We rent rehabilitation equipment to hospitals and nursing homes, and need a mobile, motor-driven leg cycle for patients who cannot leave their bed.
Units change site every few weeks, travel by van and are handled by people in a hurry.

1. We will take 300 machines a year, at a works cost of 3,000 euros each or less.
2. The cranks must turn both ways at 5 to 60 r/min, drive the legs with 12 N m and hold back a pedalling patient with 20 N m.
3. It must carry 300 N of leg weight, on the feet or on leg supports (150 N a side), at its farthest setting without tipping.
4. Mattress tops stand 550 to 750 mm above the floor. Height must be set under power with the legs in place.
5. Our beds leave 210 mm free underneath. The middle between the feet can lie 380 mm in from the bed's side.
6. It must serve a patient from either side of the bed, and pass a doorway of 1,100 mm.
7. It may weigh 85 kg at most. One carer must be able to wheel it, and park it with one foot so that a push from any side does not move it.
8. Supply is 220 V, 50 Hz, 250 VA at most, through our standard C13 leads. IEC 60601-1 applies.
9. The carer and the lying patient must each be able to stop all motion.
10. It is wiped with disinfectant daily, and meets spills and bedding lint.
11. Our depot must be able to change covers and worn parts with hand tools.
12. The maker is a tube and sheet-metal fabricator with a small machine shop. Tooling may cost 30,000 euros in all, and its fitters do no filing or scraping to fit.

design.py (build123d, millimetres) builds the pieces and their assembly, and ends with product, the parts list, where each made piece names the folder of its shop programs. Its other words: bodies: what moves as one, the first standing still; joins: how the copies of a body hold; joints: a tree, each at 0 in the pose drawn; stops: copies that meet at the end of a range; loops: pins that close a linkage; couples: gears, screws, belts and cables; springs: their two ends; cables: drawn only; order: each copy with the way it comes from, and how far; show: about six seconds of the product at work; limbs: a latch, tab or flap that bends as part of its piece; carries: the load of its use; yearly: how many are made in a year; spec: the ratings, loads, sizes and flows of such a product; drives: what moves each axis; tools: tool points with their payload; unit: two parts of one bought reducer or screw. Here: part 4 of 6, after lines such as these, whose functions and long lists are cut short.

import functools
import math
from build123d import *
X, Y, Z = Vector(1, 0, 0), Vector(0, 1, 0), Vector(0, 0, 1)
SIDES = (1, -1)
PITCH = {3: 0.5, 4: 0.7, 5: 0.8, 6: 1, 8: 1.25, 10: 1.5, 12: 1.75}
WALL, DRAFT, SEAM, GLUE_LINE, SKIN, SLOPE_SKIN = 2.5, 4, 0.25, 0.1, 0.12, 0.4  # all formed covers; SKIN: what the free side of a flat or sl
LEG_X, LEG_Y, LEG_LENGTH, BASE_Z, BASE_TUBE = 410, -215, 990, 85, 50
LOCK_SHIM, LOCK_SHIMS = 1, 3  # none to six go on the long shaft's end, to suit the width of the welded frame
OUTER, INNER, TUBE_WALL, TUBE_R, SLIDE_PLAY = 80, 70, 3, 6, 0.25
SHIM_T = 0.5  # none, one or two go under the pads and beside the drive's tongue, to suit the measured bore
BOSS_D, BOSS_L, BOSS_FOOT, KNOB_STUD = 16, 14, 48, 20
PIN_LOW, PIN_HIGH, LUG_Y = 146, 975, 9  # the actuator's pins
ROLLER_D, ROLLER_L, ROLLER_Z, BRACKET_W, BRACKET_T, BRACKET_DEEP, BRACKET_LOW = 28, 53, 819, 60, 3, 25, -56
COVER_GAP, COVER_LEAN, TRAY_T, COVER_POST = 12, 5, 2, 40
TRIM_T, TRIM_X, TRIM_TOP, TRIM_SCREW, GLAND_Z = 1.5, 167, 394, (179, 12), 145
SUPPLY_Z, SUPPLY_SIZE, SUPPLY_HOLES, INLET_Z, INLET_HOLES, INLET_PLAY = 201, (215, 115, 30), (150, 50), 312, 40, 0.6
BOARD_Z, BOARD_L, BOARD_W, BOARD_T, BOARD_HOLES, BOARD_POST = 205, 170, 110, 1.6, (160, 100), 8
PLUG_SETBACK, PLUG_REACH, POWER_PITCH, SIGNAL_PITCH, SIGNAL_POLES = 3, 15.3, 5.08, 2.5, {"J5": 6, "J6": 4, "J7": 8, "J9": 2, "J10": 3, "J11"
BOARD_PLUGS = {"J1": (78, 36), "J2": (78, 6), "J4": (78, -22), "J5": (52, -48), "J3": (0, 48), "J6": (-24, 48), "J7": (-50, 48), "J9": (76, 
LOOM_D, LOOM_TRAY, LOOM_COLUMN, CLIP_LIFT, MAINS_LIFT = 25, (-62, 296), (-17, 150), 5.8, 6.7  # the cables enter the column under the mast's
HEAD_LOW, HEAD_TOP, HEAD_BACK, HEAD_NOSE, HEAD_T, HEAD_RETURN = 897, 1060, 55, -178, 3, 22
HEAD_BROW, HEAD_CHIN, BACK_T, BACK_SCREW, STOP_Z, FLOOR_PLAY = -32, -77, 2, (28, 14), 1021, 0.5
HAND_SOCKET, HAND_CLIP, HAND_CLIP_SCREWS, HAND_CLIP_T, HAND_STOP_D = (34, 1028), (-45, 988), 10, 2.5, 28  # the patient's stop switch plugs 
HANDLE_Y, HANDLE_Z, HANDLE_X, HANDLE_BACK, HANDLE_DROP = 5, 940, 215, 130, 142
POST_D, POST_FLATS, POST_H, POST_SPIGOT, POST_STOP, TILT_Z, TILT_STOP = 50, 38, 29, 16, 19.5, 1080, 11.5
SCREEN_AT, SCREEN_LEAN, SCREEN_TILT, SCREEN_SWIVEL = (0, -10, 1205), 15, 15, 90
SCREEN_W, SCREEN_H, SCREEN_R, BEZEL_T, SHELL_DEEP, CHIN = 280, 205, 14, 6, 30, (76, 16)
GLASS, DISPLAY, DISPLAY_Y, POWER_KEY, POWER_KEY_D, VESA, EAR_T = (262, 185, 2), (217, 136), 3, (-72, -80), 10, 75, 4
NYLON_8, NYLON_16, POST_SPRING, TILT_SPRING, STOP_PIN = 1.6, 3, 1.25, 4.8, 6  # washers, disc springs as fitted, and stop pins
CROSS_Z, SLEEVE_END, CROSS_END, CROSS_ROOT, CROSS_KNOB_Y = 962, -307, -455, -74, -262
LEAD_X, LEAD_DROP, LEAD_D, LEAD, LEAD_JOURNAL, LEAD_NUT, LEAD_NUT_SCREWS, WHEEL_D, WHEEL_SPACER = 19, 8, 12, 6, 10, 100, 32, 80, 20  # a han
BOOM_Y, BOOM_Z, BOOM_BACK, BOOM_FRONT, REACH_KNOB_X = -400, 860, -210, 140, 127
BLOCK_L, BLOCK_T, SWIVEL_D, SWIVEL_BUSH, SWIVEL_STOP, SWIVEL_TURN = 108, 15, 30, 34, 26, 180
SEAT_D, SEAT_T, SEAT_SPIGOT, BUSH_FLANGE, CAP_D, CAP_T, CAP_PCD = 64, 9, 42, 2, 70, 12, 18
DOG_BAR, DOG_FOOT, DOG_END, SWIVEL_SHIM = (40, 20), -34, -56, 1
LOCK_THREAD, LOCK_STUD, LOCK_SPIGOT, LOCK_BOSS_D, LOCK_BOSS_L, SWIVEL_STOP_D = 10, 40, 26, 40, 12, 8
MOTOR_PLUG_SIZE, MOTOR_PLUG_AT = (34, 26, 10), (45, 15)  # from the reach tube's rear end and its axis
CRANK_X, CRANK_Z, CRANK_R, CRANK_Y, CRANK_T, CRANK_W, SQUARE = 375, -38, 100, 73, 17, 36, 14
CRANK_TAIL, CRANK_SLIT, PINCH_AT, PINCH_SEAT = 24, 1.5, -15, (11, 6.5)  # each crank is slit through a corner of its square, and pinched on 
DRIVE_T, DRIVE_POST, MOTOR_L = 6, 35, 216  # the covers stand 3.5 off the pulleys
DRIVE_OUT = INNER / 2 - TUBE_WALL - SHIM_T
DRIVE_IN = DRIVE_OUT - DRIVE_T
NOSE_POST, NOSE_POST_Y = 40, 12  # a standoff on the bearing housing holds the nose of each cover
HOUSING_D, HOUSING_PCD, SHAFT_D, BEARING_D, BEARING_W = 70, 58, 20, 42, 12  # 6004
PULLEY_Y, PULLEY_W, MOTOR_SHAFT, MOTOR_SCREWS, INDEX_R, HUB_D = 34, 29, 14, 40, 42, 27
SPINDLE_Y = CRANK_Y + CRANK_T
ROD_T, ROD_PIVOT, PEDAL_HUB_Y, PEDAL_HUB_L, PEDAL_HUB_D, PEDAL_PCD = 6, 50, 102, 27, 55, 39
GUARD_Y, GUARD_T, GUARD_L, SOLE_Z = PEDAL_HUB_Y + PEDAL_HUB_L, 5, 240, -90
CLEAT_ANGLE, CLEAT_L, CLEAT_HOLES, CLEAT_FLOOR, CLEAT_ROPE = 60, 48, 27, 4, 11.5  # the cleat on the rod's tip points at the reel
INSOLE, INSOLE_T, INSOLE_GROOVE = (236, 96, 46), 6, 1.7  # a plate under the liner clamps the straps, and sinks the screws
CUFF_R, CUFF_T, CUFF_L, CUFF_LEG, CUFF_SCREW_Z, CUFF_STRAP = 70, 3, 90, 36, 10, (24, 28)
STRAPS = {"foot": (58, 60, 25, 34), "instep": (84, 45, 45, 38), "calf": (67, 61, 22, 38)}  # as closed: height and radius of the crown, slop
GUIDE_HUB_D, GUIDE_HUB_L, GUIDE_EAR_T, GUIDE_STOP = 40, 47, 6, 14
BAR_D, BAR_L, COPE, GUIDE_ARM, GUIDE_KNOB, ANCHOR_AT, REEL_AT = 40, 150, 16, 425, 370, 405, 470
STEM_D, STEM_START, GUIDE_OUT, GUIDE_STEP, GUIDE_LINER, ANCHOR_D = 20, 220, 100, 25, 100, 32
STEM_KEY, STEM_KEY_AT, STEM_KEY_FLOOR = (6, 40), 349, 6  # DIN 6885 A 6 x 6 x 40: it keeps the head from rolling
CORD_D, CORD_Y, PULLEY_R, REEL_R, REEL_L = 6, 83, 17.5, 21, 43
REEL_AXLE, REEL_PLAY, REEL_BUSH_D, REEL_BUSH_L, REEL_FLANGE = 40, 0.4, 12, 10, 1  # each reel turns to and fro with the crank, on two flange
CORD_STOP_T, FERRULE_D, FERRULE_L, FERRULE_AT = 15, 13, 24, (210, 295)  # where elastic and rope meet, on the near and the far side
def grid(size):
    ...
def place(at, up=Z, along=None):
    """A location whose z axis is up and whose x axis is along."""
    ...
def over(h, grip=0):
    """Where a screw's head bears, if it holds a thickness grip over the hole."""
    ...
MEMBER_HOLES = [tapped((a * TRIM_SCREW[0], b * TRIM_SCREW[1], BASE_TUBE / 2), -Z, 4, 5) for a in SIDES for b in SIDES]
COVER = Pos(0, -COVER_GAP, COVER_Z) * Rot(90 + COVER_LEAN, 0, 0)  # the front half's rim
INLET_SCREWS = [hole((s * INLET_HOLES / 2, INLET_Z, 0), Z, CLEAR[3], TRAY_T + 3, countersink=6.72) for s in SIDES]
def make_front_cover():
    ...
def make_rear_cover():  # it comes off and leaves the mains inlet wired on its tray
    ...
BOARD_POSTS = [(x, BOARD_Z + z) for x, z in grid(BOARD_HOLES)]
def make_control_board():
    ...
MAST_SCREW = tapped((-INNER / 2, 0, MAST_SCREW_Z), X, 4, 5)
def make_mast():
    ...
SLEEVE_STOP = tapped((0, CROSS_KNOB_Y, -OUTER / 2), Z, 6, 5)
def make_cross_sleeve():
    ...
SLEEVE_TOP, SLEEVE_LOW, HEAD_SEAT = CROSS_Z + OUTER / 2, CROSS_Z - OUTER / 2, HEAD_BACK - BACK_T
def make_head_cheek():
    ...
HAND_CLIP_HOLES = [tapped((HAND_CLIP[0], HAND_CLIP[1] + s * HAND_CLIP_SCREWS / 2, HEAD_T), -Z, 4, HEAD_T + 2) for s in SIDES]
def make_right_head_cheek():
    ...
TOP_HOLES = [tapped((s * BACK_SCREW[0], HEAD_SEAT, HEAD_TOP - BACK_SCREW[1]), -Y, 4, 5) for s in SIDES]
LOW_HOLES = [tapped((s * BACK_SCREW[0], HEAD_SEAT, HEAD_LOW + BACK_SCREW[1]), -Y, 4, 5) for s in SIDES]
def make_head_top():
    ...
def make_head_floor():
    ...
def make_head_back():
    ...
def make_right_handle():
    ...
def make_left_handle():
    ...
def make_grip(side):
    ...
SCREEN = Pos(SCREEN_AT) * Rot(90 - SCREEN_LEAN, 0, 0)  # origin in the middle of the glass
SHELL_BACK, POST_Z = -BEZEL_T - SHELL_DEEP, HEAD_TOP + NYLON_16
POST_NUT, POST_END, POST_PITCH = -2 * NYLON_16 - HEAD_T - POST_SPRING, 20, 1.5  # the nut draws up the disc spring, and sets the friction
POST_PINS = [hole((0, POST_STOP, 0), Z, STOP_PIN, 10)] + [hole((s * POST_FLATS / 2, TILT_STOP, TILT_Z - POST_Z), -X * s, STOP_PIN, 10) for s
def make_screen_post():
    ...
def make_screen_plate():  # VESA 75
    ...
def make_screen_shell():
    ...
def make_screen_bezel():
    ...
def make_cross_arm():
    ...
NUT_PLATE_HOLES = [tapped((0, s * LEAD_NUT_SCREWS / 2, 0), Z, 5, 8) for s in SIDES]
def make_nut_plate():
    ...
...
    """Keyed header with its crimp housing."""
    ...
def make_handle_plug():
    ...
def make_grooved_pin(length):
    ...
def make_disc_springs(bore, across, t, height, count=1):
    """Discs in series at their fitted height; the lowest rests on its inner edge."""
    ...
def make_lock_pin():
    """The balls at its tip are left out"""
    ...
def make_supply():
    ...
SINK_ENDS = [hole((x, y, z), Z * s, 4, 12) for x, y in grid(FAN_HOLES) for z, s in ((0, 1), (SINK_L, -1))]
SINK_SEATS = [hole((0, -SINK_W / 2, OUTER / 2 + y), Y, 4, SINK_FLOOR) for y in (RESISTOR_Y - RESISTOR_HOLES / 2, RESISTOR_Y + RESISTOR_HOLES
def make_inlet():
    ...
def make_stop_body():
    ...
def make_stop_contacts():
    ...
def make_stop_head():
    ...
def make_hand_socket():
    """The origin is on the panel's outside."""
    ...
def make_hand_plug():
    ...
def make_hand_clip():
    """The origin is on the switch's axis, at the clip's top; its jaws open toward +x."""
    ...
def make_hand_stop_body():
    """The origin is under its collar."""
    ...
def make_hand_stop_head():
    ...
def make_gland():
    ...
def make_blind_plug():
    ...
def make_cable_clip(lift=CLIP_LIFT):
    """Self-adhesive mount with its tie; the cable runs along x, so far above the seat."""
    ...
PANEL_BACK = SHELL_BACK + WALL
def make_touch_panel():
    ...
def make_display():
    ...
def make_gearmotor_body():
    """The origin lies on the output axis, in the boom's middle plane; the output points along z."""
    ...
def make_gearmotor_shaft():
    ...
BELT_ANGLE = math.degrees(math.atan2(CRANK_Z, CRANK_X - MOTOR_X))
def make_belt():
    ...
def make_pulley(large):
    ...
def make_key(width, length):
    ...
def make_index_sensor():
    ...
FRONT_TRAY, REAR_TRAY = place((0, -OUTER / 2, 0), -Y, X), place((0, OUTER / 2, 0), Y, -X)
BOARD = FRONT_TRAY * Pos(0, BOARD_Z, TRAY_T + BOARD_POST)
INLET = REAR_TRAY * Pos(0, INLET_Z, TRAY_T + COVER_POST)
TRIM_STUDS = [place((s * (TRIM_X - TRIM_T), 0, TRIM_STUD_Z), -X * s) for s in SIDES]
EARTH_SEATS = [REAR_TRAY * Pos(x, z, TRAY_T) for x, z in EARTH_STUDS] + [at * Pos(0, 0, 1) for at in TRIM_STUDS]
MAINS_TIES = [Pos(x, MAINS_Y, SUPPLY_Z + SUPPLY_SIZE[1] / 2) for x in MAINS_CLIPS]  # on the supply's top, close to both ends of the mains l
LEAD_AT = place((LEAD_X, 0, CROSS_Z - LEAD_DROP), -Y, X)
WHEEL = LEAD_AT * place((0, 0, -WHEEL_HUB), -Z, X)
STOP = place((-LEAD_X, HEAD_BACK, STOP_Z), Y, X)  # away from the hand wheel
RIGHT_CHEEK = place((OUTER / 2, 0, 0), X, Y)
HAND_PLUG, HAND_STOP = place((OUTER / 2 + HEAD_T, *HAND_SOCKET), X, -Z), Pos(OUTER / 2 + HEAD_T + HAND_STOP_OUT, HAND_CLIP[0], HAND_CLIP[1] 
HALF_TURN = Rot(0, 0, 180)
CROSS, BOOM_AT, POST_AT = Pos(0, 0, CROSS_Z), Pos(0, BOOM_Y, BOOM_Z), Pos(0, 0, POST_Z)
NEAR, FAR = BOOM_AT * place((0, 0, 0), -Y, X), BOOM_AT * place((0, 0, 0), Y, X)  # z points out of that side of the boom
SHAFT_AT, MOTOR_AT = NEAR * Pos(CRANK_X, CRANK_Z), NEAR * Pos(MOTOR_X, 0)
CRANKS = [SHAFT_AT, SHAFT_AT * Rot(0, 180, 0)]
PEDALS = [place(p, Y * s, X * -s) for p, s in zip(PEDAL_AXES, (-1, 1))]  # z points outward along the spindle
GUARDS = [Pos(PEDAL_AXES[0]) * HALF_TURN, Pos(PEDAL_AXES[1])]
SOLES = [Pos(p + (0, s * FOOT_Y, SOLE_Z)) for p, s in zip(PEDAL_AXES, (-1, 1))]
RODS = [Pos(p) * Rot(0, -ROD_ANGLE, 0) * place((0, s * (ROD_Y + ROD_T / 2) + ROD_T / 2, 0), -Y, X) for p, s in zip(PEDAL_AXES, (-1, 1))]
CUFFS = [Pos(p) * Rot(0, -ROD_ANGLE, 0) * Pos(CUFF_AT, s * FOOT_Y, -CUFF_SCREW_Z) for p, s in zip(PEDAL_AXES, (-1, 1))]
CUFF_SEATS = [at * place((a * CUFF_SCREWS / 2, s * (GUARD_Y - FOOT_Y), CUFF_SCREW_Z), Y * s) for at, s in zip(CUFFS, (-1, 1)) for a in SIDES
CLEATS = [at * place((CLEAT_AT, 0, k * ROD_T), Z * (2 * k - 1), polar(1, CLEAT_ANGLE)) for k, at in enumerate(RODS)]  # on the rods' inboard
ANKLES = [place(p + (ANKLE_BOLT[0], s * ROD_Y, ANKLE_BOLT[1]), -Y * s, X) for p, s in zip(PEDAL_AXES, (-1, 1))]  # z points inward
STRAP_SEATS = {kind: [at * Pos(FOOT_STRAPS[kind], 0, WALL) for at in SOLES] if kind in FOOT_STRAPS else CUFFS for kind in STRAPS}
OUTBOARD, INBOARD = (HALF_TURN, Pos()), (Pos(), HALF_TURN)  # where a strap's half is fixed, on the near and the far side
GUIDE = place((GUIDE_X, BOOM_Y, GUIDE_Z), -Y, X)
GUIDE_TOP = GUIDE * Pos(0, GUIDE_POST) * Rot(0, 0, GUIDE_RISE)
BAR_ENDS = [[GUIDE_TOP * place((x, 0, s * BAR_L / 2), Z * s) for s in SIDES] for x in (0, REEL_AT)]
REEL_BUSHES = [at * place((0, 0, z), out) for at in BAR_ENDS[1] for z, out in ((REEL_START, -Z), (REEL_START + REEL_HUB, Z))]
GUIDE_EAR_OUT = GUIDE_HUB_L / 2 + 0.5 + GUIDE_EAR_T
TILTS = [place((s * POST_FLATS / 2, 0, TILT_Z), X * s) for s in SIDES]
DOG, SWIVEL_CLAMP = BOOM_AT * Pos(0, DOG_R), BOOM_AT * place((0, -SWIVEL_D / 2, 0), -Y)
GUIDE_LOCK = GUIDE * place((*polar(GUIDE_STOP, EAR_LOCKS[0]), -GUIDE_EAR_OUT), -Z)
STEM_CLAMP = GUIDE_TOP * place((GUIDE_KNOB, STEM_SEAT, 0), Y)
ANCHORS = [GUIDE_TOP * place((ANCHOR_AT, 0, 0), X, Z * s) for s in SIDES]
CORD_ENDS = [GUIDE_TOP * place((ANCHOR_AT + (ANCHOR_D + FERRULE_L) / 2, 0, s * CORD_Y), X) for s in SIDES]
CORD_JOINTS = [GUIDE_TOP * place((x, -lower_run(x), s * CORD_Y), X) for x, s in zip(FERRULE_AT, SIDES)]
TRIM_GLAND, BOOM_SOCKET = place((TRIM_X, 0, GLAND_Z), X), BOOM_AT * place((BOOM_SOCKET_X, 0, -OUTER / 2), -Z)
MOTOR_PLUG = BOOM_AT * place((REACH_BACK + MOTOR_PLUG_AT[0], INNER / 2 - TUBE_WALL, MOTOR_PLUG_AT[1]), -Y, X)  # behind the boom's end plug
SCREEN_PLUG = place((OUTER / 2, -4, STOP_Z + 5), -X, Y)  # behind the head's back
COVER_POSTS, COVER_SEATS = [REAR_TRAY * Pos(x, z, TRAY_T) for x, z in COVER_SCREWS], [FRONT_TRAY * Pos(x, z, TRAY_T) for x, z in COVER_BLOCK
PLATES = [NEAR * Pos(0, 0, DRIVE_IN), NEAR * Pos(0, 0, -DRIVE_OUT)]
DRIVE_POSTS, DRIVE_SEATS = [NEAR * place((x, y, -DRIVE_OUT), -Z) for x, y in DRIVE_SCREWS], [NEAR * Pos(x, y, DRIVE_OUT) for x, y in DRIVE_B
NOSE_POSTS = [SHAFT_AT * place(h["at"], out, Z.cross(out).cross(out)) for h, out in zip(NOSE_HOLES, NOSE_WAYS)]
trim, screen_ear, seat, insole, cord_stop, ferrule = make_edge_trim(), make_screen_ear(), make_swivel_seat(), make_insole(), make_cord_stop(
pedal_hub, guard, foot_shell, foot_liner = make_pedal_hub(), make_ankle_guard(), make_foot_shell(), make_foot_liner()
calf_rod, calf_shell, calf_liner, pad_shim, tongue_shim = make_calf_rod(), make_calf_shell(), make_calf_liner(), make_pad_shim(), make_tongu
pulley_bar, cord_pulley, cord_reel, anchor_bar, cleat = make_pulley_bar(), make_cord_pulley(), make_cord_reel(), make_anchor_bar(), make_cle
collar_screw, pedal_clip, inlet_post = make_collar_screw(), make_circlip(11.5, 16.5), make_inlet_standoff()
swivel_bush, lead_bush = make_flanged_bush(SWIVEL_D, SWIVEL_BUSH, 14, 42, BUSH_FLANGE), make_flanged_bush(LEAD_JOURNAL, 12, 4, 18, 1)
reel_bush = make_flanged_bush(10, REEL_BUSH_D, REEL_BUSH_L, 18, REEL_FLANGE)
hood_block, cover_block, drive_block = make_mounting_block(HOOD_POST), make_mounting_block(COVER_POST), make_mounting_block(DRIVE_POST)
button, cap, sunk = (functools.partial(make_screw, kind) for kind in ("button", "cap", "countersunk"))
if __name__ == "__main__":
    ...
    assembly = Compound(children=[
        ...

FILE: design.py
        REAR_TRAY * Pos(0, SUPPLY_Z, TRAY_T) * make_supply(),  # Power supply-1
        *[REAR_TRAY * place((x, SUPPLY_Z + z, 0), -Z) * button(4, 6) for x, z in grid(SUPPLY_HOLES)],  # Supply screw
        *[at * place((0, 0, -TRAY_T), -Z) * button(4, 12) for at in EARTH_SEATS[:3]],  # Earth stud
        *[at * make_stud(4, 12, 9) for at in TRIM_STUDS],  # Trim stud
        *[at * make_ring(4.3, 9, 0.8) for at in EARTH_SEATS],  # Earth ring terminal
        *[at * Pos(0, 0, 0.8) * make_ring(4.3, 8, 0.5) for at in EARTH_SEATS],  # Earth lock washer
        *[at * Pos(0, 0, 1.3) * make_hexagon(7, 3.2, 4) for at in EARTH_SEATS],  # Earth nut
        *[at * make_cable_clip(MAINS_LIFT) for at in MAINS_TIES],  # Mains lead clip
        *[FRONT_TRAY * Pos(x, z, TRAY_T) * make_standoff(3, BOARD_POST) for x, z in BOARD_POSTS],  # Board standoff
        *[FRONT_TRAY * Pos(x, z, -2.4) * make_hexagon(5.5, 2.4, 3) for x, z in BOARD_POSTS],  # Board nut
        BOARD * make_control_board(),  # Control board-1
        *[BOARD * Pos(*BOARD_PLUGS[ref], BOARD_T) * Rot(0, 0, 90 * (ref == "J3")) * make_power_connector() for ref in ("J1", "J2", "J3", "J4")],  # Power connector
        BOARD * Pos(*BOARD_PLUGS["J5"], BOARD_T) * make_signal_connector(SIGNAL_POLES["J5"]),  # Encoder connector-1
        BOARD * Pos(*BOARD_PLUGS["J6"], BOARD_T) * make_signal_connector(SIGNAL_POLES["J6"]),  # Lift connector-1
        BOARD * Pos(*BOARD_PLUGS["J7"], BOARD_T) * make_signal_connector(SIGNAL_POLES["J7"]),  # Head connector-1
        BOARD * Pos(*BOARD_PLUGS["J9"], BOARD_T) * make_signal_connector(SIGNAL_POLES["J9"]),  # Thermal switch connector-1
        BOARD * Pos(*BOARD_PLUGS["J10"], BOARD_T) * make_signal_connector(SIGNAL_POLES["J10"]),  # Load cell connector-1
        BOARD * Pos(*BOARD_PLUGS["J11"], BOARD_T) * make_signal_connector(SIGNAL_POLES["J11"]),  # Fan connector-1
        *[BOARD * Pos(x, y, BOARD_T) * make_screw("pan", 3, 6) for x, y in grid(BOARD_HOLES)],  # Board screw
        *[at * trim for at in (Pos(), HALF_TURN)],  # Edge trim
        make_column_seal(),  # Column seal-1
        *[at * make_rim_seal(1) for at in (Pos(), HALF_TURN)],  # Right rim seal
        *[at * make_rim_seal(-1) for at in (Pos(), HALF_TURN)],  # Left rim seal

        *[Pos(0, 0, BASE_Z) * over(h, TRIM_T) * button(4, 8) for h in MEMBER_HOLES],  # Trim screw
        TRIM_GLAND * make_gland(),  # Cable gland-1
        TRIM_GLAND * Pos(0, 0, -TRIM_T - 5) * make_hexagon(20, 5, 16),  # Gland nut-1
        HALF_TURN * TRIM_GLAND * make_blind_plug(),  # Trim plug-1
        *[at * make_standoff(4, COVER_POST) for at in COVER_POSTS],  # Cover standoff
        *[at * Pos(0, 0, -TRAY_T - 3.2) * make_hexagon(7, 3.2, 4) for at in COVER_POSTS],  # Cover nut
        COVER * make_front_cover(),  # Front cover-1
        *[at * cover_block for at in COVER_SEATS],  # Cover block
        *[at * place((0, 0, -TRAY_T), -Z) * button(4, 12) for at in COVER_SEATS],  # Front cover screw
        HALF_TURN * COVER * make_rear_cover(),  # Rear cover-1
        *[at * Pos(0, 0, COVER_POST + WALL + SLOPE_SKIN) * button(4, 8) for at in COVER_POSTS],  # Cover screw
        INLET * make_inlet(),  # Mains inlet-1
        *[INLET * Pos(s * INLET_HOLES / 2, 0, 3) * sunk(3, 10) for s in SIDES],  # Inlet screw
        *[REAR_TRAY * over(h) * sunk(3, 10) for h in INLET_SCREWS],  # Inlet screw
        *[INLET * Pos(s * INLET_HOLES / 2, 0, -COVER_POST) * inlet_post for s in SIDES],  # Inlet standoff
        make_mast(),  # Mast-1
        over(MAST_SCREW) * button(4, 5),  # Mast screw-1
        CROSS * make_cross_sleeve(),  # Cross sleeve-1
        Pos(-OUTER - HEAD_T, 0, 0) * RIGHT_CHEEK * make_head_cheek(),  # Head cheek-1
        RIGHT_CHEEK * make_right_head_cheek(),  # Right head cheek-1
        make_head_top(),  # Head top-1
        make_head_floor(),  # Head floor-1
        place((0, HEAD_SEAT, 0), Y, -X) * make_head_back(),  # Head back-1
        *[over(h, BACK_T) * button(4, 6) for h in TOP_HOLES + LOW_HOLES],  # Back screw, thread lock
        STOP * make_stop_body(),  # Emergency stop body-1
        STOP * make_stop_head(),  # Emergency stop head-1
        STOP * make_stop_contacts(),  # Emergency stop contacts-1
        STOP * Pos(0, 0, -BACK_T - 6) * make_ring(22, 29, 6),  # Emergency stop nut-1
        HAND_PLUG * make_hand_socket(),  # Hand stop socket-1
        HAND_PLUG * Pos(0, 0, -HEAD_T - 3) * make_hexagon(19, 3, 16),  # Hand stop socket nut-1
        HAND_PLUG * make_hand_plug(),  # Hand stop plug-1
        HAND_STOP * make_hand_clip(),  # Hand stop clip-1
        *[RIGHT_CHEEK * over(h, HAND_CLIP_T) * button(4, 5) for h in HAND_CLIP_HOLES],  # Clip screw
        HAND_STOP * make_hand_stop_body(),  # Hand stop body-1
        HAND_STOP * make_hand_stop_head(),  # Hand stop head-1
        Pos(0, HANDLE_Y, HANDLE_Z) * make_right_handle(),  # Right handle-1
        Pos(0, HANDLE_Y, HANDLE_Z) * make_left_handle(),  # Left handle-1
        Pos(0, HANDLE_Y, HANDLE_Z) * make_grip(1),  # Right foam grip-1
        Pos(0, HANDLE_Y, HANDLE_Z) * make_grip(-1),  # Left foam grip-1
        *[Pos(s * HANDLE_X, HANDLE_Y + HANDLE_BACK, HANDLE_Z - HANDLE_DROP) * make_handle_plug() for s in SIDES],  # Handle plug
        POST_AT * make_screen_post(),  # Screen post-1
        *[Pos(0, 0, z) * make_ring(17, 32, NYLON_16) for z in (HEAD_TOP, HEAD_TOP - HEAD_T - NYLON_16)],  # Post friction washer
        POST_AT * Pos(0, 0, POST_NUT) * make_disc_springs(16.3, 31.5, 0.8, POST_SPRING),  # Post disc spring-1
        POST_AT * Pos(0, 0, POST_NUT - 8) * make_hexagon(24, 8, POST_SPIGOT),  # Post nut-1
        SCREEN_PLUG * make_line_connector(24, 10, 8),  # Screen connector-1
        *[POST_AT * over(h, 7) * Rot(180, 0, 0) * make_grooved_pin(16) for h in POST_PINS],  # Screen stop pin
        *[at * Pos(0, 0, z) * make_ring(8.4, 16, NYLON_8) for at in TILTS for z in (0, NYLON_8 + EAR_T)],  # Tilt friction washer
        *[at * Pos(0, 0, 2 * NYLON_8 + EAR_T) * make_disc_springs(8.2, 16, 0.6, TILT_SPRING, 6) for at in TILTS],  # Tilt disc springs
        *[at * make_shoulder_screw(8, 12) for at in TILTS],  # Tilt screw
        *[Pos(x, 0, TILT_Z) * Rot(-SCREEN_LEAN, 0, 0) * place((0, 0, 0), X, Z) * screen_ear for x in (POST_FLATS / 2 + NYLON_8, -POST_FLATS / 2 - NYLON_8 - EAR_T)],  # Screen ear
        SCREEN * Pos(0, 0, SHELL_BACK - 3) * make_screen_plate(),  # Screen plate-1
        SCREEN * Pos(0, 0, -BEZEL_T) * Rot(0, 180, 0) * make_screen_shell(),  # Screen shell-1
        SCREEN * make_screen_bezel(),  # Screen bezel-1
        SCREEN * make_touch_panel(),  # Touch panel-1
        SCREEN * make_display(),  # Touch panel display-1
        *[SCREEN * place((x, y, SHELL_BACK - 3), -Z) * button(4, 12) for x, y in grid((VESA, VESA))],  # Screen screw
        CROSS * make_cross_arm(),  # Cross arm-1
        CROSS * over(SLEEVE_STOP) * cap(6, 8),  # Cross stop-1
        LEAD_AT * Pos(0, 0, LEAD_NUT) * make_nut_plate(),  # Nut plate-1
        LEAD_AT * Pos(0, 0, LEAD_NUT) * make_lead_nut(),  # Lead nut-1
        *[LEAD_AT * Pos(0, 0, LEAD_NUT) * over(h, 6) * cap(5, 12) for h in NUT_PLATE_HOLES],  # Lead nut screw
        LEAD_AT * make_lead_screw(),  # Lead screw-1
        *[LEAD_AT * place((0, 0, s * INNER / 2), Z * s) * lead_bush for s in SIDES],  # Lead bush
        WHEEL * Pos(0, 0, -WHEEL_SPACER) * make_ring(10.2, 16, WHEEL_SPACER),  # Wheel spacer-1
        WHEEL * make_hand_wheel(),  # Hand wheel-1
        WHEEL * place((-12, 0, WHEEL_PIN), X) * make_dowel(4.05, 24),  # Wheel pin-1
        CROSS * place((0, CROSS_END, 0), -Y, X) * make_tube_plug(INNER, TUBE_WALL, TUBE_R),  # Arm plug-1
        Pos(0, BOOM_Y, BLOCK_Z) * make_swivel_block(),  # Swivel block-1
        BOOM_AT * make_swivel_pin(),  # Swivel pin-1
        BOOM_AT * Pos(0, 0, PIN_END) * make_swivel_cap(),  # Swivel cap-1
        BOOM_AT * Pos(0, 0, PIN_END) * make_ring(30.2, 42, SWIVEL_SHIM),  # Swivel shim-1
        *[BOOM_AT * over(h, CAP_T) * sunk(6, 25) for h in CAP_SCREWS],  # Cap screw
        BOOM_AT * make_boom(),  # Boom-1
        BOOM_AT * over(BOOM_SCREW) * collar_screw,  # Boom screw-1
        BOOM_AT * place((BOOM_BACK, 0, 0), -X, Y) * make_tube_plug(OUTER, TUBE_WALL, TUBE_R),  # Boom plug-1
        BOOM_SOCKET * make_drive_socket(),  # Drive socket-1
        BOOM_SOCKET * make_hexagon(23, 3, 20),  # Drive socket nut-1
        BOOM_SOCKET * make_drive_plug(),  # Drive plug-1
        MOTOR_PLUG * make_line_connector(*MOTOR_PLUG_SIZE),  # Motor connector-1
        *[BOOM_AT * Rot(a, 0, 0) * Pos(0, 0, OUTER / 2) * seat for a in (0, 180)],  # Swivel seat
        *[BOOM_AT * Rot(a, 0, 0) * Pos(0, 0, OUTER / 2 + SEAT_T) * swivel_bush for a in (0, 180)],  # Swivel bush
        BOOM_AT * Pos(0, SWIVEL_STOP, OUTER / 2) * make_dowel(SWIVEL_STOP_D + 0.01, 16),  # Swivel stop pin-1
        BOOM_AT * place((0, TUBE_WALL - OUTER / 2, 0), -Y) * make_lock_boss(),  # Swivel knob boss-1
        DOG * make_swivel_guide(),  # Swivel guide-1
        DOG * make_swivel_screw(),  # Swivel screw-1
        DOG * place((0, 0, DOG_END + 12), -Z) * make_knob(40, 8, 12),  # Swivel lock knob-1
        SWIVEL_CLAMP * make_knob(50, LOCK_THREAD, LOCK_STUD),  # Swivel knob-1
        BOOM_AT * make_reach_tube(),  # Reach tube-1
        PLATES[0] * make_drive_plate(True),  # Near drive plate-1
        PLATES[1] * make_drive_plate(False),  # Far drive plate-1
        *[NEAR * Pos(0, 0, z) * tongue_shim for z in (DRIVE_OUT, -DRIVE_OUT - SHIM_T)],  # Tongue shim
        *[BOOM_AT * over(h) * button(6, 10) for h in TONGUE_HOLES],  # Plate screw, thread lock
        SHAFT_AT * make_bearing_housing(),  # Bearing housing-1
        *[SHAFT_AT * over(h, DRIVE_T - 0.1) * sunk(5, 16) for h in HOUSING_HOLES],  # Housing screw
        *[at * Pos(0, 0, SHOULDER) * make_ring(SHAFT_D, 27, BEARING_W) for at in CRANKS],  # Crank bearing inner ring
        *[at * Pos(0, 0, SHOULDER) * make_ring(27.2, BEARING_D, BEARING_W) for at in CRANKS],  # Crank bearing outer ring
        SHAFT_AT * make_crank_shaft(),  # Crank shaft-1
        SHAFT_AT * place((SHAFT_D / 2 - KEY_SEAT, 0, KEY_Z), X, Z) * make_key(*KEY),  # Pulley key-1
        SHAFT_AT * make_pulley(True),  # Crank pulley-1
        SHAFT_AT * Pos(0, -INDEX_R, PULLEY_Y) * make_dowel(6, 3),  # Index magnet-1
        NEAR * Pos(*INDEX_AT, DRIVE_OUT - 0.5) * make_index_sensor(),  # Index sensor-1
        CRANKS[1] * Pos(0, 0, DRIVE_IN) * make_shaft_sleeve(),  # Shaft sleeve-1
        MOTOR_AT * make_gearmotor_body(),  # Gearmotor body-1
        MOTOR_AT * make_gearmotor_shaft(),  # Gearmotor shaft-1
        *[MOTOR_AT * Pos(x, y, DRIVE_OUT) * button(5, 14) for x, y in grid((MOTOR_SCREWS, MOTOR_SCREWS))],  # Motor screw
        MOTOR_AT * make_pulley(False),  # Motor pulley-1
        MOTOR_AT * Pos(0, 0, KEY_Z) * Rot(0, 0, BELT_ANGLE) * make_belt(),  # Timing belt-1
        *[at * make_standoff(4, DRIVE_POST) for at in DRIVE_POSTS],  # Drive standoff
        *[at * make_standoff(4, NOSE_POST) for at in NOSE_POSTS],  # Nose standoff
        NEAR * make_near_drive_cover(),  # Near drive cover-1
        *[at * drive_block for at in DRIVE_SEATS],  # Drive block
        *[at * place((0, 0, -DRIVE_T), -Z) * button(4, 16) for at in DRIVE_SEATS],  # Drive block screw
        FAR * make_far_drive_cover(),  # Far drive cover-1
        *[at * Pos(0, 0, DRIVE_POST + WALL + SKIN) * button(4, 8) for at in DRIVE_POSTS],  # Drive cover screw
        *[at * Pos(0, 0, NOSE_POST + WALL + SLOPE_SKIN) * button(4, 8) for at in NOSE_POSTS],  # Drive cover screw
        CRANKS[0] * Pos(0, 0, CRANK_Y) * make_crank(),  # Left crank-1
        CRANKS[1] * Pos(0, 0, CRANK_Y) * make_crank(),  # Crank-1
        *[at * Pos(0, 0, SPINDLE_Y) * make_ring(8.4, 24, 2) for at in CRANKS],  # Crank washer
        *[at * Pos(0, 0, SPINDLE_Y + 2) * button(8, 16) for at in CRANKS],  # Crank bolt, thread lock
        *[at * Pos(0, 0, CRANK_Y) * over(PINCH_HOLES[0], -PINCH_SEAT[1]) * cap(6, 25) for at in CRANKS],  # Pinch screw, thread lock
        PEDALS[0] * Pos(0, 0, SPINDLE_Y) * make_pedal_spindle(True),  # Left pedal spindle-1
        PEDALS[1] * Pos(0, 0, SPINDLE_Y) * make_pedal_spindle(False),  # Pedal spindle-1
        *[at * Pos(0, 0, PEDAL_HUB_Y + z) * make_ring(12, 17.1, 8) for at in PEDALS for z in (0, 16)],  # Pedal bearing inner ring
        *[at * Pos(0, 0, PEDAL_HUB_Y + z) * make_ring(17.3, 28, 8) for at in PEDALS for z in (0, 16)],  # Pedal bearing outer ring
        *[at * Pos(0, 0, PEDAL_HUB_Y + 24.05) * pedal_clip for at in PEDALS],  # Pedal circlip
        *[at * Pos(0, 0, PEDAL_HUB_Y) * pedal_hub for at in PEDALS],  # Pedal hub
        *[at * guard for at in GUARDS],  # Ankle guard
        *[at * Pos(0, 0, PEDAL_HUB_Y) * over(h, GUARD_T) * button(5, 12) for at in PEDALS for h in PEDAL_HUB_HOLES],  # Guard screw
        *[at * FOOT * foot_shell for at in SOLES],  # Foot shell
        *[at * Pos(0, 0, WALL) * insole for at in SOLES],  # Insole
        *[at * Pos(0, 0, WALL + INSOLE_T) * foot_liner for at in SOLES],  # Foot liner
        *[at * side * make_strap("foot", True) for at, side in zip(STRAP_SEATS["foot"], OUTBOARD)],  # Foot strap
        *[at * side * make_strap("foot", False) for at, side in zip(STRAP_SEATS["foot"], INBOARD)],  # Foot hook strap
        *[at * side * make_strap("instep", True) for at, side in zip(STRAP_SEATS["instep"], OUTBOARD)],  # Instep strap
        *[at * side * make_strap("instep", False) for at, side in zip(STRAP_SEATS["instep"], INBOARD)],  # Instep hook strap
        *[at * Pos(0, 0, WALL) * over(h, -0.1) * sunk(5, 14) for at in SOLES for h in INSOLE_HOLES],  # Sole screw
        *[at * calf_rod for at in RODS],  # Calf rod
        *[at * place((0, 0, -ROD_T - GUARD_T), -Z, X) * button(8, 25) for at in ANKLES],  # Ankle bolt
        *[at * make_ring(8.4, 24, 2) for at in ANKLES],  # Ankle washer
        *[at * Pos(0, 0, 2) * make_knob(40, 8, 0) for at in ANKLES],  # Ankle knob
        *[at * make_ring(6.4, 14, CUFF_SPACER) for at in CUFF_SEATS],  # Cuff spacer
        *[at * place((0, 0, CUFF_SPACER + CUFF_T), -Z) * make_stud(6, 20) for at in CUFF_SEATS],  # Cuff stud
        *[at * place((0, 0, -ROD_T), -Z) * make_hexagon(10, 4.9, 6, 1.9) for at in CUFF_SEATS],  # Cuff nut
        *[at * calf_shell for at in CUFFS],  # Calf shell
        *[at * calf_liner for at in CUFFS],  # Calf liner
        *[at * side * make_strap("calf", True) for at, side in zip(CUFFS, OUTBOARD)],  # Calf strap
        *[at * side * make_strap("calf", False) for at, side in zip(CUFFS, INBOARD)],  # Calf hook strap
        *[at * over(h) * button(4, 5) for at in CUFFS for h in STRAP_HOLES],  # Strap screw
        *[GUIDE * Pos(0, 0, z) * make_guide_ear() for z in (GUIDE_EAR_OUT - GUIDE_EAR_T, -GUIDE_EAR_OUT)],  # Guide ear
        GUIDE * make_guide_hub(),  # Guide hub-1
        GUIDE * Pos(*GUIDE_HUB_PIN["at"][:2], -GUIDE_EAR_OUT) * make_grooved_pin(2 * GUIDE_EAR_OUT),  # Guide stop pin-1
        GUIDE * Pos(0, 0, -GUIDE_EAR_OUT) * make_shoulder_screw(10, 60),  # Guide pivot-1
        GUIDE * place((0, 0, -GUIDE_EAR_OUT), -Z, Y) * make_hexagon(13, 6.8, 8, 2.4),  # Guide pivot nut-1
        GUIDE_LOCK * make_lock_pin(),  # Guide lock pin-1
        GUIDE * Rot(0, 0, 90) * make_guide_post(),  # Guide post-1
        *[GUIDE_TOP * Pos(x, 0) * pulley_bar for x in (0, REEL_AT)],  # Pulley bar
        GUIDE_TOP * make_guide_arm(),  # Guide arm-1
        GUIDE_TOP * place((GUIDE_KNOB, 13, 0), Y) * make_guide_boss(),  # Guide boss-1
        GUIDE_TOP * place((GUIDE_ARM - GUIDE_LINER, 0, 0), X, -Z) * make_guide_liner(),  # Guide liner-1
        GUIDE_TOP * place((STEM_KEY_AT, 0, -STEM_KEY_FLOOR - 0.1), -Z, X) * make_key(*STEM_KEY),  # Stem key-1
        STEM_CLAMP * make_knob(25, 6, 20),  # Stem knob-1
        GUIDE_TOP * make_guide_stem(),  # Guide stem-1
        *[at * anchor_bar for at in ANCHORS],  # Anchor bar
        *[GUIDE_TOP * Pos(ANCHOR_AT, 0, s * CORD_Y - CORD_STOP_T / 2) * cord_stop for s in SIDES],  # Cord stop
        *[at * ferrule for at in CORD_ENDS + CORD_JOINTS],  # Cord ferrule
        *[at * cleat for at in CLEATS],  # Cord clamp
        *[at * Pos(s * CLEAT_HOLES / 2, 0, CLEAT_FLOOR) * sunk(4, 10) for at in CLEATS for s in SIDES],  # Cleat screw
        *[at * cord_pulley for at in BAR_ENDS[0]],  # Cord pulley
        *[at * make_shoulder_screw(10, 16) for at in BAR_ENDS[0]],  # Pulley axle
        *[at * cord_reel for at in BAR_ENDS[1]],  # Cord reel
        *[at * reel_bush for at in REEL_BUSHES],  # Reel bush
        *[at * make_shoulder_screw(10, REEL_AXLE) for at in BAR_ENDS[1]],  # Reel axle
    ])


# ---------------------------------------------------------------- the product

STEEL, STAINLESS, ALUMINIUM, SHEET_ALUMINIUM, ACETAL = "mild steel S235", "stainless steel 304", "aluminium 6061-T6", "aluminium 5052-H32", "acetal (POM)"
WHITE, WHITE_PLASTIC, BLUE, BLACK = "#e9e7da paint", "#e9e7da plastic", "#3f86dc paint", "black plastic"
MADE = [  # material, finish, pieces
    (STEEL, WHITE, ["Leg", "Cross member", "Column seat", "Actuator lug", "Lock lever", "Lock tread", "Latch block", "Column foot", "Roller bracket", "Knob boss", "Head cheek", "Right head cheek", "Head top", "Head floor",
                    "Head back", "Right handle", "Left handle", "Screen ear", "Screen plate", "Swivel block", "Swivel guide", "Swivel knob boss", "Swivel cap", "Guide ear"]),
    ("structural steel S355", WHITE, ["Castor arm", "Lock pedal", "Lock latch", "Column", "Cross sleeve", "Boom", "Swivel seat"]),
    (STEEL, "zinc steel", ["Lock link", "Near drive plate", "Far drive plate", "Shaft sleeve"]),
    ("steel C45", "chrome", ["Lock shaft", "Lock stub"]),
    ("structural steel S355", "bright steel", ["Swivel pin"]),
    ("galvanised steel DX51D", "zinc steel", ["Board tray", "Supply tray"]),
    ("steel DC01", "#6f9fe0 paint", ["Edge trim"]),
    ("alloy steel 42CrMo4", "blackened steel", ["Crank shaft", "Pedal spindle", "Left pedal spindle", "Swivel screw"]),
    (STAINLESS, "polished stainless steel", ["Mast", "Cross arm", "Reach tube", "Calf rod"]),
    (STAINLESS, "stainless steel", ["Nut plate", "Pad shim", "Tongue shim"]),
    (ALUMINIUM, WHITE, ["Screen post", "Guide hub", "Guide post", "Pulley bar", "Guide arm", "Guide boss", "Guide stem", "Anchor bar", "Cord stop"]),
    (ALUMINIUM, "aluminium", ["Bearing housing", "Pedal hub", "Cord reel"]),
    (ALUMINIUM, "#232c48 anodised aluminium", ["Crank", "Left crank"]),
    (SHEET_ALUMINIUM, BLUE, ["Ankle guard", "Calf shell"]),
    (ACETAL, BLACK, ["Lock bush", "Guide roller", "Guide collar", "Reach collar", "Slide pad"]),
    (ACETAL, WHITE_PLASTIC, ["Cord pulley"]),
    ("phenolic laminate", "brown plastic", ["Guide liner"]),
    ("ABS V0", WHITE_PLASTIC, ["Front cover", "Rear cover"]),
    ("ABS", WHITE_PLASTIC, ["Castor hood", "Screen shell", "Screen bezel", "Near drive cover", "Far drive cover", "Hood block", "Cover block", "Drive block", "Insole"]),
    ("ABS", "#3f86dc plastic", ["Foot shell"]),
    ("foam", "black foam", ["Foot liner", "Calf liner"]),
    ("fabric", "black fabric", [f"{kind.capitalize()} {half}" for kind in STRAPS for half in ("strap", "hook strap")]),
    ("FR4", "green", ["Control board"]),
]


def thread(male, d, start, end, pitch=None):
    return {"male": male, "d": d, "pitch": pitch or PITCH[d], "from": start if isinstance(start, tuple) else (0, 0, start), "to": end if isinstance(end, tuple) else (0, 0, end)}


def unit(name, material, finish, grams, *threads, **more):
    return {"bought": name, "material": material, "finish": finish, "grams": grams, **({"threads": list(threads)} if threads else {}), **more}


def shoulder_screw(d, length):
    size, deep = SHOULDER_SCREWS[d][:2]
    return unit(f"socket shoulder screw {d} x {length} with M{size} x {deep} thread, grade 12.9", "alloy steel 12.9", "blackened steel", round(d * d * (length + 22) / 170), thread(True, size, 0, -deep))


def standoff(d, length):
    return unit(f"hexagon standoff M{d} x {length}, male-female", "zinc steel", "zinc steel", round(d * d * length / 52, 1), thread(True, d, 0, -6), thread(False, d, length, length - min(10, length - 1.5)))


def star_knob(d, size, stud, grams, more=""):
    return unit(f"seven-lobe clamping knob {d} with M{size} x {stud} stud{more}", "pa6 with steel stud", BLACK, grams, thread(True, size, 0, stud))


CASTOR = "swivel castor 100 x 32, M12 x 25 stem, 80 kg"
ACTUATOR = "in-line electric linear actuator 24 V, 2500 N, 10 mm/s, stroke 300, 4.5 A, self-locking, push-only nut, Hall encoder, end switches"
GEARMOTOR = "DC gear motor 24 V 200 W 6000 rpm, coreless, 50 x 108, 0.32 N m, right-angle planetary gearbox 16:1, 4.2 N m at its output, optical encoder, suppressed"
LEAD_SCREW = "lead screw set Tr12 x 6 P3 with flanged nut, ordered with collar and journal 10"
DRIVE_CONNECTOR = "keyed circular connector M20x1, 12 poles, 5 A a pole"  # three poles share each motor lead
FOAM_TAPE = "self-adhesive closed-cell EPDM foam tape"
STOP_BUTTON = "emergency stop button for a 22 mm hole, 30 mm mushroom, twist release, 2 NC, 3 A"
HAND_SWITCH = "hand-held emergency stop switch, 30 mm mushroom, twist release, 2 NC, 3 A, on a 2 m coiled lead"
HAND_CONNECTOR = "M12 connector to IEC 61076-2-101, A-coded, 4 poles, 4 A"
FAN_UNIT = "axial fan 50 x 50 x 20, 24 V 2.4 W, 35 m3/h, ball bearings"
PANEL = "touch panel computer 10.1 inch, 24 V 8 W, RS232, VESA 75"
SIGNAL_CONNECTORS = {"J5": "Encoder connector", "J6": "Lift connector", "J7": "Head connector", "J9": "Thermal switch connector", "J10": "Load cell connector", "J11": "Fan connector"}

STANDARD = {  # screws on parts that turn or shake (foot lock, stops, axles, drive, pedals, cuffs) are set with thread lock; next to ABS, with a dry nylon patch
    "ISO7380 M4x6": ["Supply screw", "Back screw, thread lock"], "ISO7380 M4x8": ["Trim screw", "Cover screw", "Drive cover screw", "Resistor screw"],
    "ISO7380 M4x12": ["Earth stud", "Screen screw", "Front cover screw", "Heat sink screw"], "ISO7380 M4x16": ["Drive block screw"], "ISO7380 M4x20": ["Hood screw"],
    "ISO7380 M4x5": ["Tray screw", "Mast screw", "Clip screw", "Strap screw"], "ISO7380 M5x12": ["Guard screw"], "ISO7380 M5x14": ["Motor screw"], "ISO7380 M6x10": ["Plate screw, thread lock"], "ISO7380 M6x12": ["Lock screw"],
    "ISO7380 M8x16": ["Crank bolt, thread lock"], "ISO7380 M8x25": ["Ankle bolt"], "ISO4762 M5x12": ["Lead nut screw"], "ISO4762 M6x8": ["Cross stop"], "ISO4762 M6x25": ["Pinch screw, thread lock"],
    "ISO4762 M10x20": ["Column bolt"], "ISO7045 M3x6": ["Board screw"], "ISO10642 M4x10": ["Cleat screw"], "ISO10642 M4x30": ["Fan screw"], "ISO10642 M5x14": ["Sole screw"], "STUD M6x20": ["Cuff stud"],
    "ISO10642 M3x10": ["Inlet screw"], "ISO10642 M5x16": ["Housing screw"], "ISO10642 M6x25": ["Cap screw"], "ISO4032 M3": ["Board nut"], "ISO4032 M4": ["Earth nut", "Cover nut"], "ISO7040 M6": ["Roller nut", "Lock stop nut", "Cuff nut"],
    "ISO7040 M8": ["Actuator nut", "Guide pivot nut"], "NYLON M8": ["Tilt friction washer"], "ISO7040 M12": ["Castor nut"],
    "MAGNET 6x3": ["Index magnet"], "GLAND M16": ["Cable gland"],
    "BEARING 6004": ["Crank bearing inner ring", "Crank bearing outer ring"], "BEARING 6001": ["Pedal bearing inner ring", "Pedal bearing outer ring"],
}
UNITS = {
    "Leg plug": unit("tube end plug for tube 50 x 50 x 2.5", "polyethylene", BLACK, 13),
    "Arm plug": unit("tube end plug for tube 70 x 70 x 3", "polyethylene", BLACK, 28),
    "Boom plug": unit("tube end plug for tube 80 x 80 x 3", "polyethylene", BLACK, 34),
    "Handle plug": unit("bar end plug for tube dia. 22 x 2, soft", "TPE", "black rubber", 5),
    "Trim plug": unit("snap-in hole plug 16", "pa6", BLACK, 1),
    "Castor head": unit(CASTOR, "zinc steel", "zinc steel", 82, thread(True, 12, 0, 25)),
    "Castor fork": unit(CASTOR, "zinc steel", "zinc steel", 190),
    "Castor wheel": unit(CASTOR, "polyurethane", "dark grey plastic", 230),
    "Cover standoff": standoff(4, COVER_POST), "Drive standoff": standoff(4, DRIVE_POST), "Nose standoff": standoff(4, NOSE_POST), "Board standoff": standoff(3, BOARD_POST),
    "Lock wave washer": unit("wave spring 17 x 30, free height 2, 30 N at 0.7", "spring steel", "blackened spring steel", 1.1),
    "Lock spring": unit("extension spring, wire 2, 16 outside, 40 coils, free length 106, 1.5 N/mm, 20 N initial tension", "spring steel", "zinc steel", 46),
    "Lock spacer": unit("spacer sleeve 17 x 22 x 16", "zinc steel", "zinc steel", 19),
    "Lock shim": unit("shim ring DIN 988 17 x 24 x 1", "steel", "zinc steel", 1.8),
    "Latch washer": unit("plastic thrust washer 10 x 20 x 1.5", "pa6", "dark grey plastic", 0.4),
    "Latch screw": shoulder_screw(10, 10),
    **{name: unit("nylon pan head screw M6 x 6 with captive washer", "pa6", "white plastic", 0.5, thread(True, 6, 0, -4.4)) for name in ("Collar screw", "Boom screw")},
    "Lead screw": unit(LEAD_SCREW, "steel C45", "bright steel", 255), "Lead nut": unit(LEAD_SCREW, "bronze", "bronze", 70),
    "Lead bush": unit("flanged plain bush 10 x 12 x 4, flange 18, plastic", "filled pa6 with solid lubricant", "dark grey plastic", 0.4),
    "Wheel spacer": unit("spacer sleeve 10.2 x 16 x 20", "zinc steel", "zinc steel", 19),
    "Hand wheel": unit("disc hand wheel 80 with folding handle, bore 10, cross-drilled", "pa6 with steel hub", BLACK, 95),
    "Wheel pin": unit("grooved pin 4 x 24", "steel", "bright steel", 2.4),
    "Swivel shim": unit("shim ring DIN 988 30 x 42 x 1", "steel", "bright steel", 5.3),
    "Ankle washer": unit("large washer ISO 7093 M8, 8.4 x 24 x 2", "zinc steel", "zinc steel", 6),
    "Ankle knob": unit("seven-lobe clamping knob 40 with M8 bush", "pa6 with brass bush", BLACK, 22, thread(False, 8, 0, 16)),
    "Cord clamp": unit("jamming cleat with fairlead, 48 x 16, for rope of 3 to 6, holds 1000 N", "aluminium", "aluminium", 20),
    "Cord ferrule": unit("swaged ferrule 13 x 24 for 6 mm cord", "aluminium", "black anodised aluminium", 6.5),
    "Inlet standoff": unit(f"hexagon standoff M3 x {COVER_POST}, female-female", "zinc steel", "zinc steel", 6, thread(False, 3, 0, 10), thread(False, 3, COVER_POST, COVER_POST - 10)),
    "Column seal": unit(f"{FOAM_TAPE} 9 x 2", "foam EPDM", "light grey foam", 1, flexible=True),
    **{name: unit(f"{FOAM_TAPE} 5 x 3", "foam EPDM", "light grey foam", 1, flexible=True) for name in ("Right rim seal", "Left rim seal")},
    "Drive socket": unit(f"panel socket of a {DRIVE_CONNECTOR}", "zinc", "nickel", 22, thread(True, 20, 0, 10, 1)),
    "Drive socket nut": unit("panel nut M20x1", "zinc", "nickel", 3, thread(False, 20, 0, 3, 1)),
    "Drive plug": unit(f"cable plug of a {DRIVE_CONNECTOR}", "zinc", "nickel", 40, thread(False, 20, 4, 10, 1)),
    "Motor connector": unit("keyed in-line connector, 12 poles, 9 A a pole, on a self-adhesive base", "pa6", "white plastic", 9),
    "Screen connector": unit("keyed in-line connector, 4 poles, 3 A, on a self-adhesive base", "pa6", BLACK, 2),
    "Post disc spring": unit("disc spring 31.5 x 16.3 x 0.8, free height 1.85, 600 N at 1.25", "spring steel", "blackened spring steel", 3.6),
    "Tilt disc springs": unit("six disc springs 16 x 8.2 x 0.6 in series, free height 6.3, 330 N at 4.8", "spring steel", "blackened spring steel", 4.2),
    "Post friction washer": unit("nylon thrust washer 17 x 32 x 3", "pa6", "white plastic", 2),
    "Screen stop pin": unit("grooved pin 6 x 16", "steel", "bright steel", 3.5), "Guide stop pin": unit("centre-grooved pin 6 x 60", "steel", "bright steel", 13),
    "Lock washer": unit("large washer 6.4 x 22 x 1.6", "zinc steel", "zinc steel", 4),
    "Crank washer": unit("large washer ISO 7093 M8, 8.4 x 24 x 2", "zinc steel", "zinc steel", 6),
    "Lock stop": shoulder_screw(8, 60), "Guide pivot": shoulder_screw(10, 60), "Roller axle": shoulder_screw(8, BRACKET_W), "Tilt screw": shoulder_screw(8, 12),
    "Actuator bolt": shoulder_screw(10, 2 * LUG_Y + 12), "Pulley axle": shoulder_screw(10, 16), "Reel axle": shoulder_screw(10, REEL_AXLE),
    "Reel bush": unit("flanged plain bush 10 x 12 x 10, flange 18, plastic", "filled pa6 with solid lubricant", "dark grey plastic", 0.7),
    "Lock buffer": unit("parabolic rubber buffer 20 x 24, M5 stud, 165 N at 17", "rubber", "black rubber", 12, thread(True, 5, 0, -9)),
    "Link pin": unit("slotted shoulder screw 8 x 10 with M6 x 9 thread, set with thread lock", "steel", "zinc steel", 8.5, thread(True, 6, 0, -9)),
    "Lift actuator housing": unit(ACTUATOR, "aluminium", "aluminium", 1800),
    "Lift actuator rod": unit(ACTUATOR, "stainless steel", "chrome", 590),
    "Load cell": unit("button load cell 16 x 15, 3 kN, with amplifier, 5 V, 0.5 to 4.5 V", "stainless steel", "stainless steel", 22),
    "Actuator pin": shoulder_screw(10, INNER),
    "Clamp knob": star_knob(40, 8, KNOB_STUD, 30, ", brass tip"), "Stem knob": star_knob(25, 6, 20, 11),
    "Swivel knob": star_knob(50, LOCK_THREAD, LOCK_STUD, 60, ", brass tip"), "Swivel lock knob": star_knob(40, 8, 12, 27, ", set with thread lock"),
    "Swivel stop pin": unit("hardened dowel pin 8 m6 x 16", "hardened steel", "bright steel", 6.3),
    "Guide lock pin": unit("ball lock pin 8 x 60, precipitation-hardened stainless steel", "stainless steel", "bright steel", 55),
    "Column grommet": unit("rubber grommet for a 25 mm hole, 25 x 20, 3 mm panel", "rubber", "black rubber", 2, flexible=True),
    "Tray grommet": unit("rubber grommet for a 25 mm hole, 25 x 20, 2 mm panel", "rubber", "black rubber", 2, flexible=True),
    **{name: unit("self-adhesive cable tie mount 12.5 x 12.5 with its tie", "pa6", BLACK, 0.6) for name in ("Cable clip", "Mains lead clip")},
    "Trim stud": unit("earthing weld stud M4 x 12, flange 9", "steel", "copper", 1.6, thread(True, 4, 2, 12)),
    "Earth lock washer": unit("toothed lock washer 4.3 x 8 x 0.5", "spring steel", "zinc steel", 0.14),
    "Brake resistor": unit("thick-film braking resistor 5.6 ohm, 200 W on a heat sink, SOT-227, 0.35 K/W to its insulated base", "ceramic and copper", BLACK, 30),
    "Thermal switch": unit("thermal switch 110 C, NC, 2 A, with M4 stud", "brass", "nickel", 9, thread(True, 4, 0, -6)),
    "Heat sink": unit("finned tunnel heat sink 50 x 50 x 100 for a 50 mm fan, 0.4 K/W, ordered tapped", "aluminium 6063", "aluminium", 370,
                      *(thread(False, 4, h["at"], tuple(Vector(h["at"]) + Vector(h["along"]) * h["depth"])) for h in SINK_ENDS + SINK_SEATS)),
    "Fan frame": unit(FAN_UNIT, "pbt", BLACK, 22), "Fan rotor": unit(FAN_UNIT, "pbt", BLACK, 14),
    "Power supply": unit("enclosed medical power supply 220 V to 24 V 350 W, 14.6 A, 215 x 115 x 30", "aluminium", "aluminium", 760, *(thread(False, 4, (x, y, 0), (x, y, 6)) for x, y in grid(SUPPLY_HOLES))),
    "Power connector": unit("keyed connector, header and screw plug, 2 poles, 5.08 pitch, 16 A", "pa6", "#3f9b4f plastic", 5),
    **{name: unit(f"keyed connector, header and crimp housing, {SIGNAL_POLES[ref]} poles, 2.5 pitch, 3 A", "pa6", "white plastic", 1) for ref, name in SIGNAL_CONNECTORS.items()},
    "Earth ring terminal": unit("ring terminal M4 for 1.5 mm2", "copper", "tin", 0.35),
    "Gland nut": unit("gland lock nut M16x1.5", "pa6", "grey plastic", 2, thread(False, 16, 0, 5, 1.5)),
    "Mains inlet": unit("IEC appliance inlet with two-pole switch and two T4A fuses, one in each lead, C14, 10 A, screwed", "pa6", BLACK, 30),
    "Emergency stop body": unit(STOP_BUTTON, "pa6", "yellow plastic", 14, thread(True, 22, -0.5, -13, 1.5)),
    "Emergency stop contacts": unit(STOP_BUTTON, "pa6", "grey plastic", 28),
    "Emergency stop head": unit(STOP_BUTTON, "pa6", "red plastic", 9),
    "Emergency stop nut": unit(STOP_BUTTON, "pa6", "grey plastic", 4, thread(False, 22, 0, 6, 1.5)),
    "Hand stop body": unit(HAND_SWITCH, "pa6", "yellow plastic", 55), "Hand stop head": unit(HAND_SWITCH, "pa6", "red plastic", 8),
    "Hand stop clip": unit("tool clip for a 28 mm grip, screwed", "pa6", BLACK, 5),
    "Hand stop socket": unit(f"panel socket of an {HAND_CONNECTOR}", "brass", "nickel", 18, thread(True, 16, 0, -15, 1.5), thread(False, 12, -5, 4, 1)),
    "Hand stop socket nut": unit("panel nut M16x1.5", "brass", "nickel", 3, thread(False, 16, 0, 3, 1.5)),
    "Hand stop plug": unit(f"angled cable plug of an {HAND_CONNECTOR}", "TPU and brass", BLACK, 16, thread(True, 12, -4.5, 4.2, 1)),
    "Right foam grip": unit("foam grip sleeve 22 x 32, cut to length", "foam", "black foam", 25, flexible=True),
    "Left foam grip": unit("foam grip sleeve 22 x 32, cut to length", "foam", "black foam", 25, flexible=True),
    "Post nut": unit("self-locking thin nut M16x1.5", "zinc steel", "zinc steel", 19, thread(False, POST_SPIGOT, 0, 8, POST_PITCH)),
    "Pedal circlip": unit("external circlip DIN 471 for a 12 shaft", "spring steel", "blackened spring steel", 0.5),
    "Touch panel": unit(PANEL, "glass and aluminium", "#101114 plastic", 950, *(thread(False, 4, (x, y, PANEL_BACK), (x, y, PANEL_BACK + 9)) for x, y in grid((VESA, VESA)))),
    "Touch panel display": unit(PANEL, "glass", "#cdeefc plastic", 110),
    "Swivel bush": unit("flanged plain bush 30 x 34 x 14, flange 42, plastic", "filled pa6 with solid lubricant", "dark grey plastic", 6),
    "Pulley key": unit("parallel key DIN6885 A 6 x 6 x 25, steel C45", "steel C45", "bright steel", 6.7),
    "Stem key": unit("parallel key DIN6885 A 6 x 6 x 40, steel C45", "steel C45", "bright steel", 11),
    "Crank pulley": unit("timing pulley HTD 5M, 62 teeth, 25 mm belt, ordered with bore 20, keyway, hubs and magnet pocket", "aluminium 6061", "aluminium", 560),
    "Motor pulley": unit("timing pulley HTD 5M, 20 teeth, 25 mm belt, bore 14, keyway", "aluminium 6061", "aluminium", 45),
    "Timing belt": unit("timing belt HTD 5M, 5 mm pitch, 25 wide, endless, 425 long, 85 teeth", "rubber", "black rubber", 36, flexible=True),
    "Index sensor": unit("Hall sensor M8x1, 5 V, with lock nut", "brass", "nickel", 12, thread(True, 8, 0, -5.5, 1)),
    "Gearmotor body": unit(GEARMOTOR, "steel", "black paint", 2300, *(thread(False, 5, (x, y, DRIVE_IN), (x, y, DRIVE_IN - 10)) for x, y in grid((MOTOR_SCREWS, MOTOR_SCREWS)))),
    "Gearmotor shaft": unit(GEARMOTOR, "steel", "bright steel", 85),
    "Cuff spacer": unit("aluminium spacer 6.4 x 14 x 4", "aluminium", "aluminium", 1.3),
}


def c(name, first=1, last=None):
    """The copies first to last of a piece."""
    return [f"{name}-{k}" for k in range(first, (last or first) + 1)]


def ones(*names):
    return [f"{name}-1" for name in names]


def nth(k, *names, each=1):
    """The k-th share, from 0, of each of these pieces."""
    return [copy for name in names for copy in c(name, k * each + 1, (k + 1) * each)]


def point(location, *offset):
    return [round(v, 3) for v in (location * Pos(*offset) if offset else location).position]


def way(location, direction=Z):
    return [round(v, 6) for v in (location * Pos(direction)).position - location.position]


def joint(name, kind, on, at, limits=None, moves=None, **more):
    return {"name": name, "type": kind, "on": on, "moves": moves or name, "at": point(at), "axis": way(at), **({"range": limits} if limits else {}), **more}


def put(copies, towards=None, travel=60, **more):
    return {"put": [copies] if isinstance(copies, str) else copies, **({"from": list(towards), "travel": travel} if towards else {}), **more}


def group(name, *steps):
    return {"group": name, "steps": list(steps)}


def welds(*pairs):
    return [[a if a[-1].isdigit() else a + "-1", b if b[-1].isdigit() else b + "-1", "weld"] for a, b in pairs]


SIDE_NAMES, CORNER_NAMES = ("near", "far"), ("rear right", "rear left", "front right", "front left")
LEVER_SET = ("Lock bush", "Lock wave washer", "Lock lever", "Lock washer", "Lock screw", "Link pin", "Lock buffer")
EARTH_SET = ("Earth ring terminal", "Earth lock washer", "Earth nut")
CONNECTORS = c("Power connector", 1, 4) + ones(*SIGNAL_CONNECTORS.values())
CRANK_ARMS, SPINDLES = ones("Left crank", "Crank"), ones("Left pedal spindle", "Pedal spindle")  # the near side takes the left foot
LOOSE = 360  # degrees by which a clamp knob is slackened

bodies = {
    "base": ones("Cross member"),
    **{f"{name} castor": nth(k, "Castor fork") for k, name in enumerate(CORNER_NAMES)},
    **{f"{name} wheel": nth(k, "Castor wheel") for k, name in enumerate(CORNER_NAMES)},
    "foot lock": ones("Lock shaft", "Lock spacer", "Lock pedal", "Lock tread") + nth(0, *LEVER_SET, each=2) + c("Lock shim", 1, LOCK_SHIMS),
    "lock latch": ones("Lock latch") + c("Lock tread", 2),
    **{f"{CORNER_NAMES[k]} lock": nth(k, *LEVER_SET) + nth(k - 2, "Lock stub") + nth(k + 2, "Lock bush", "Lock washer", "Lock screw") for k in (2, 3)},
    "right link": c("Lock link", 1), "left link": c("Lock link", 2),
    "guide roller": ones("Guide roller"), "fan": ones("Fan rotor"),
    "lift knob": c("Clamp knob", 1), "cross knob": c("Clamp knob", 2), "reach knob": c("Clamp knob", 3),
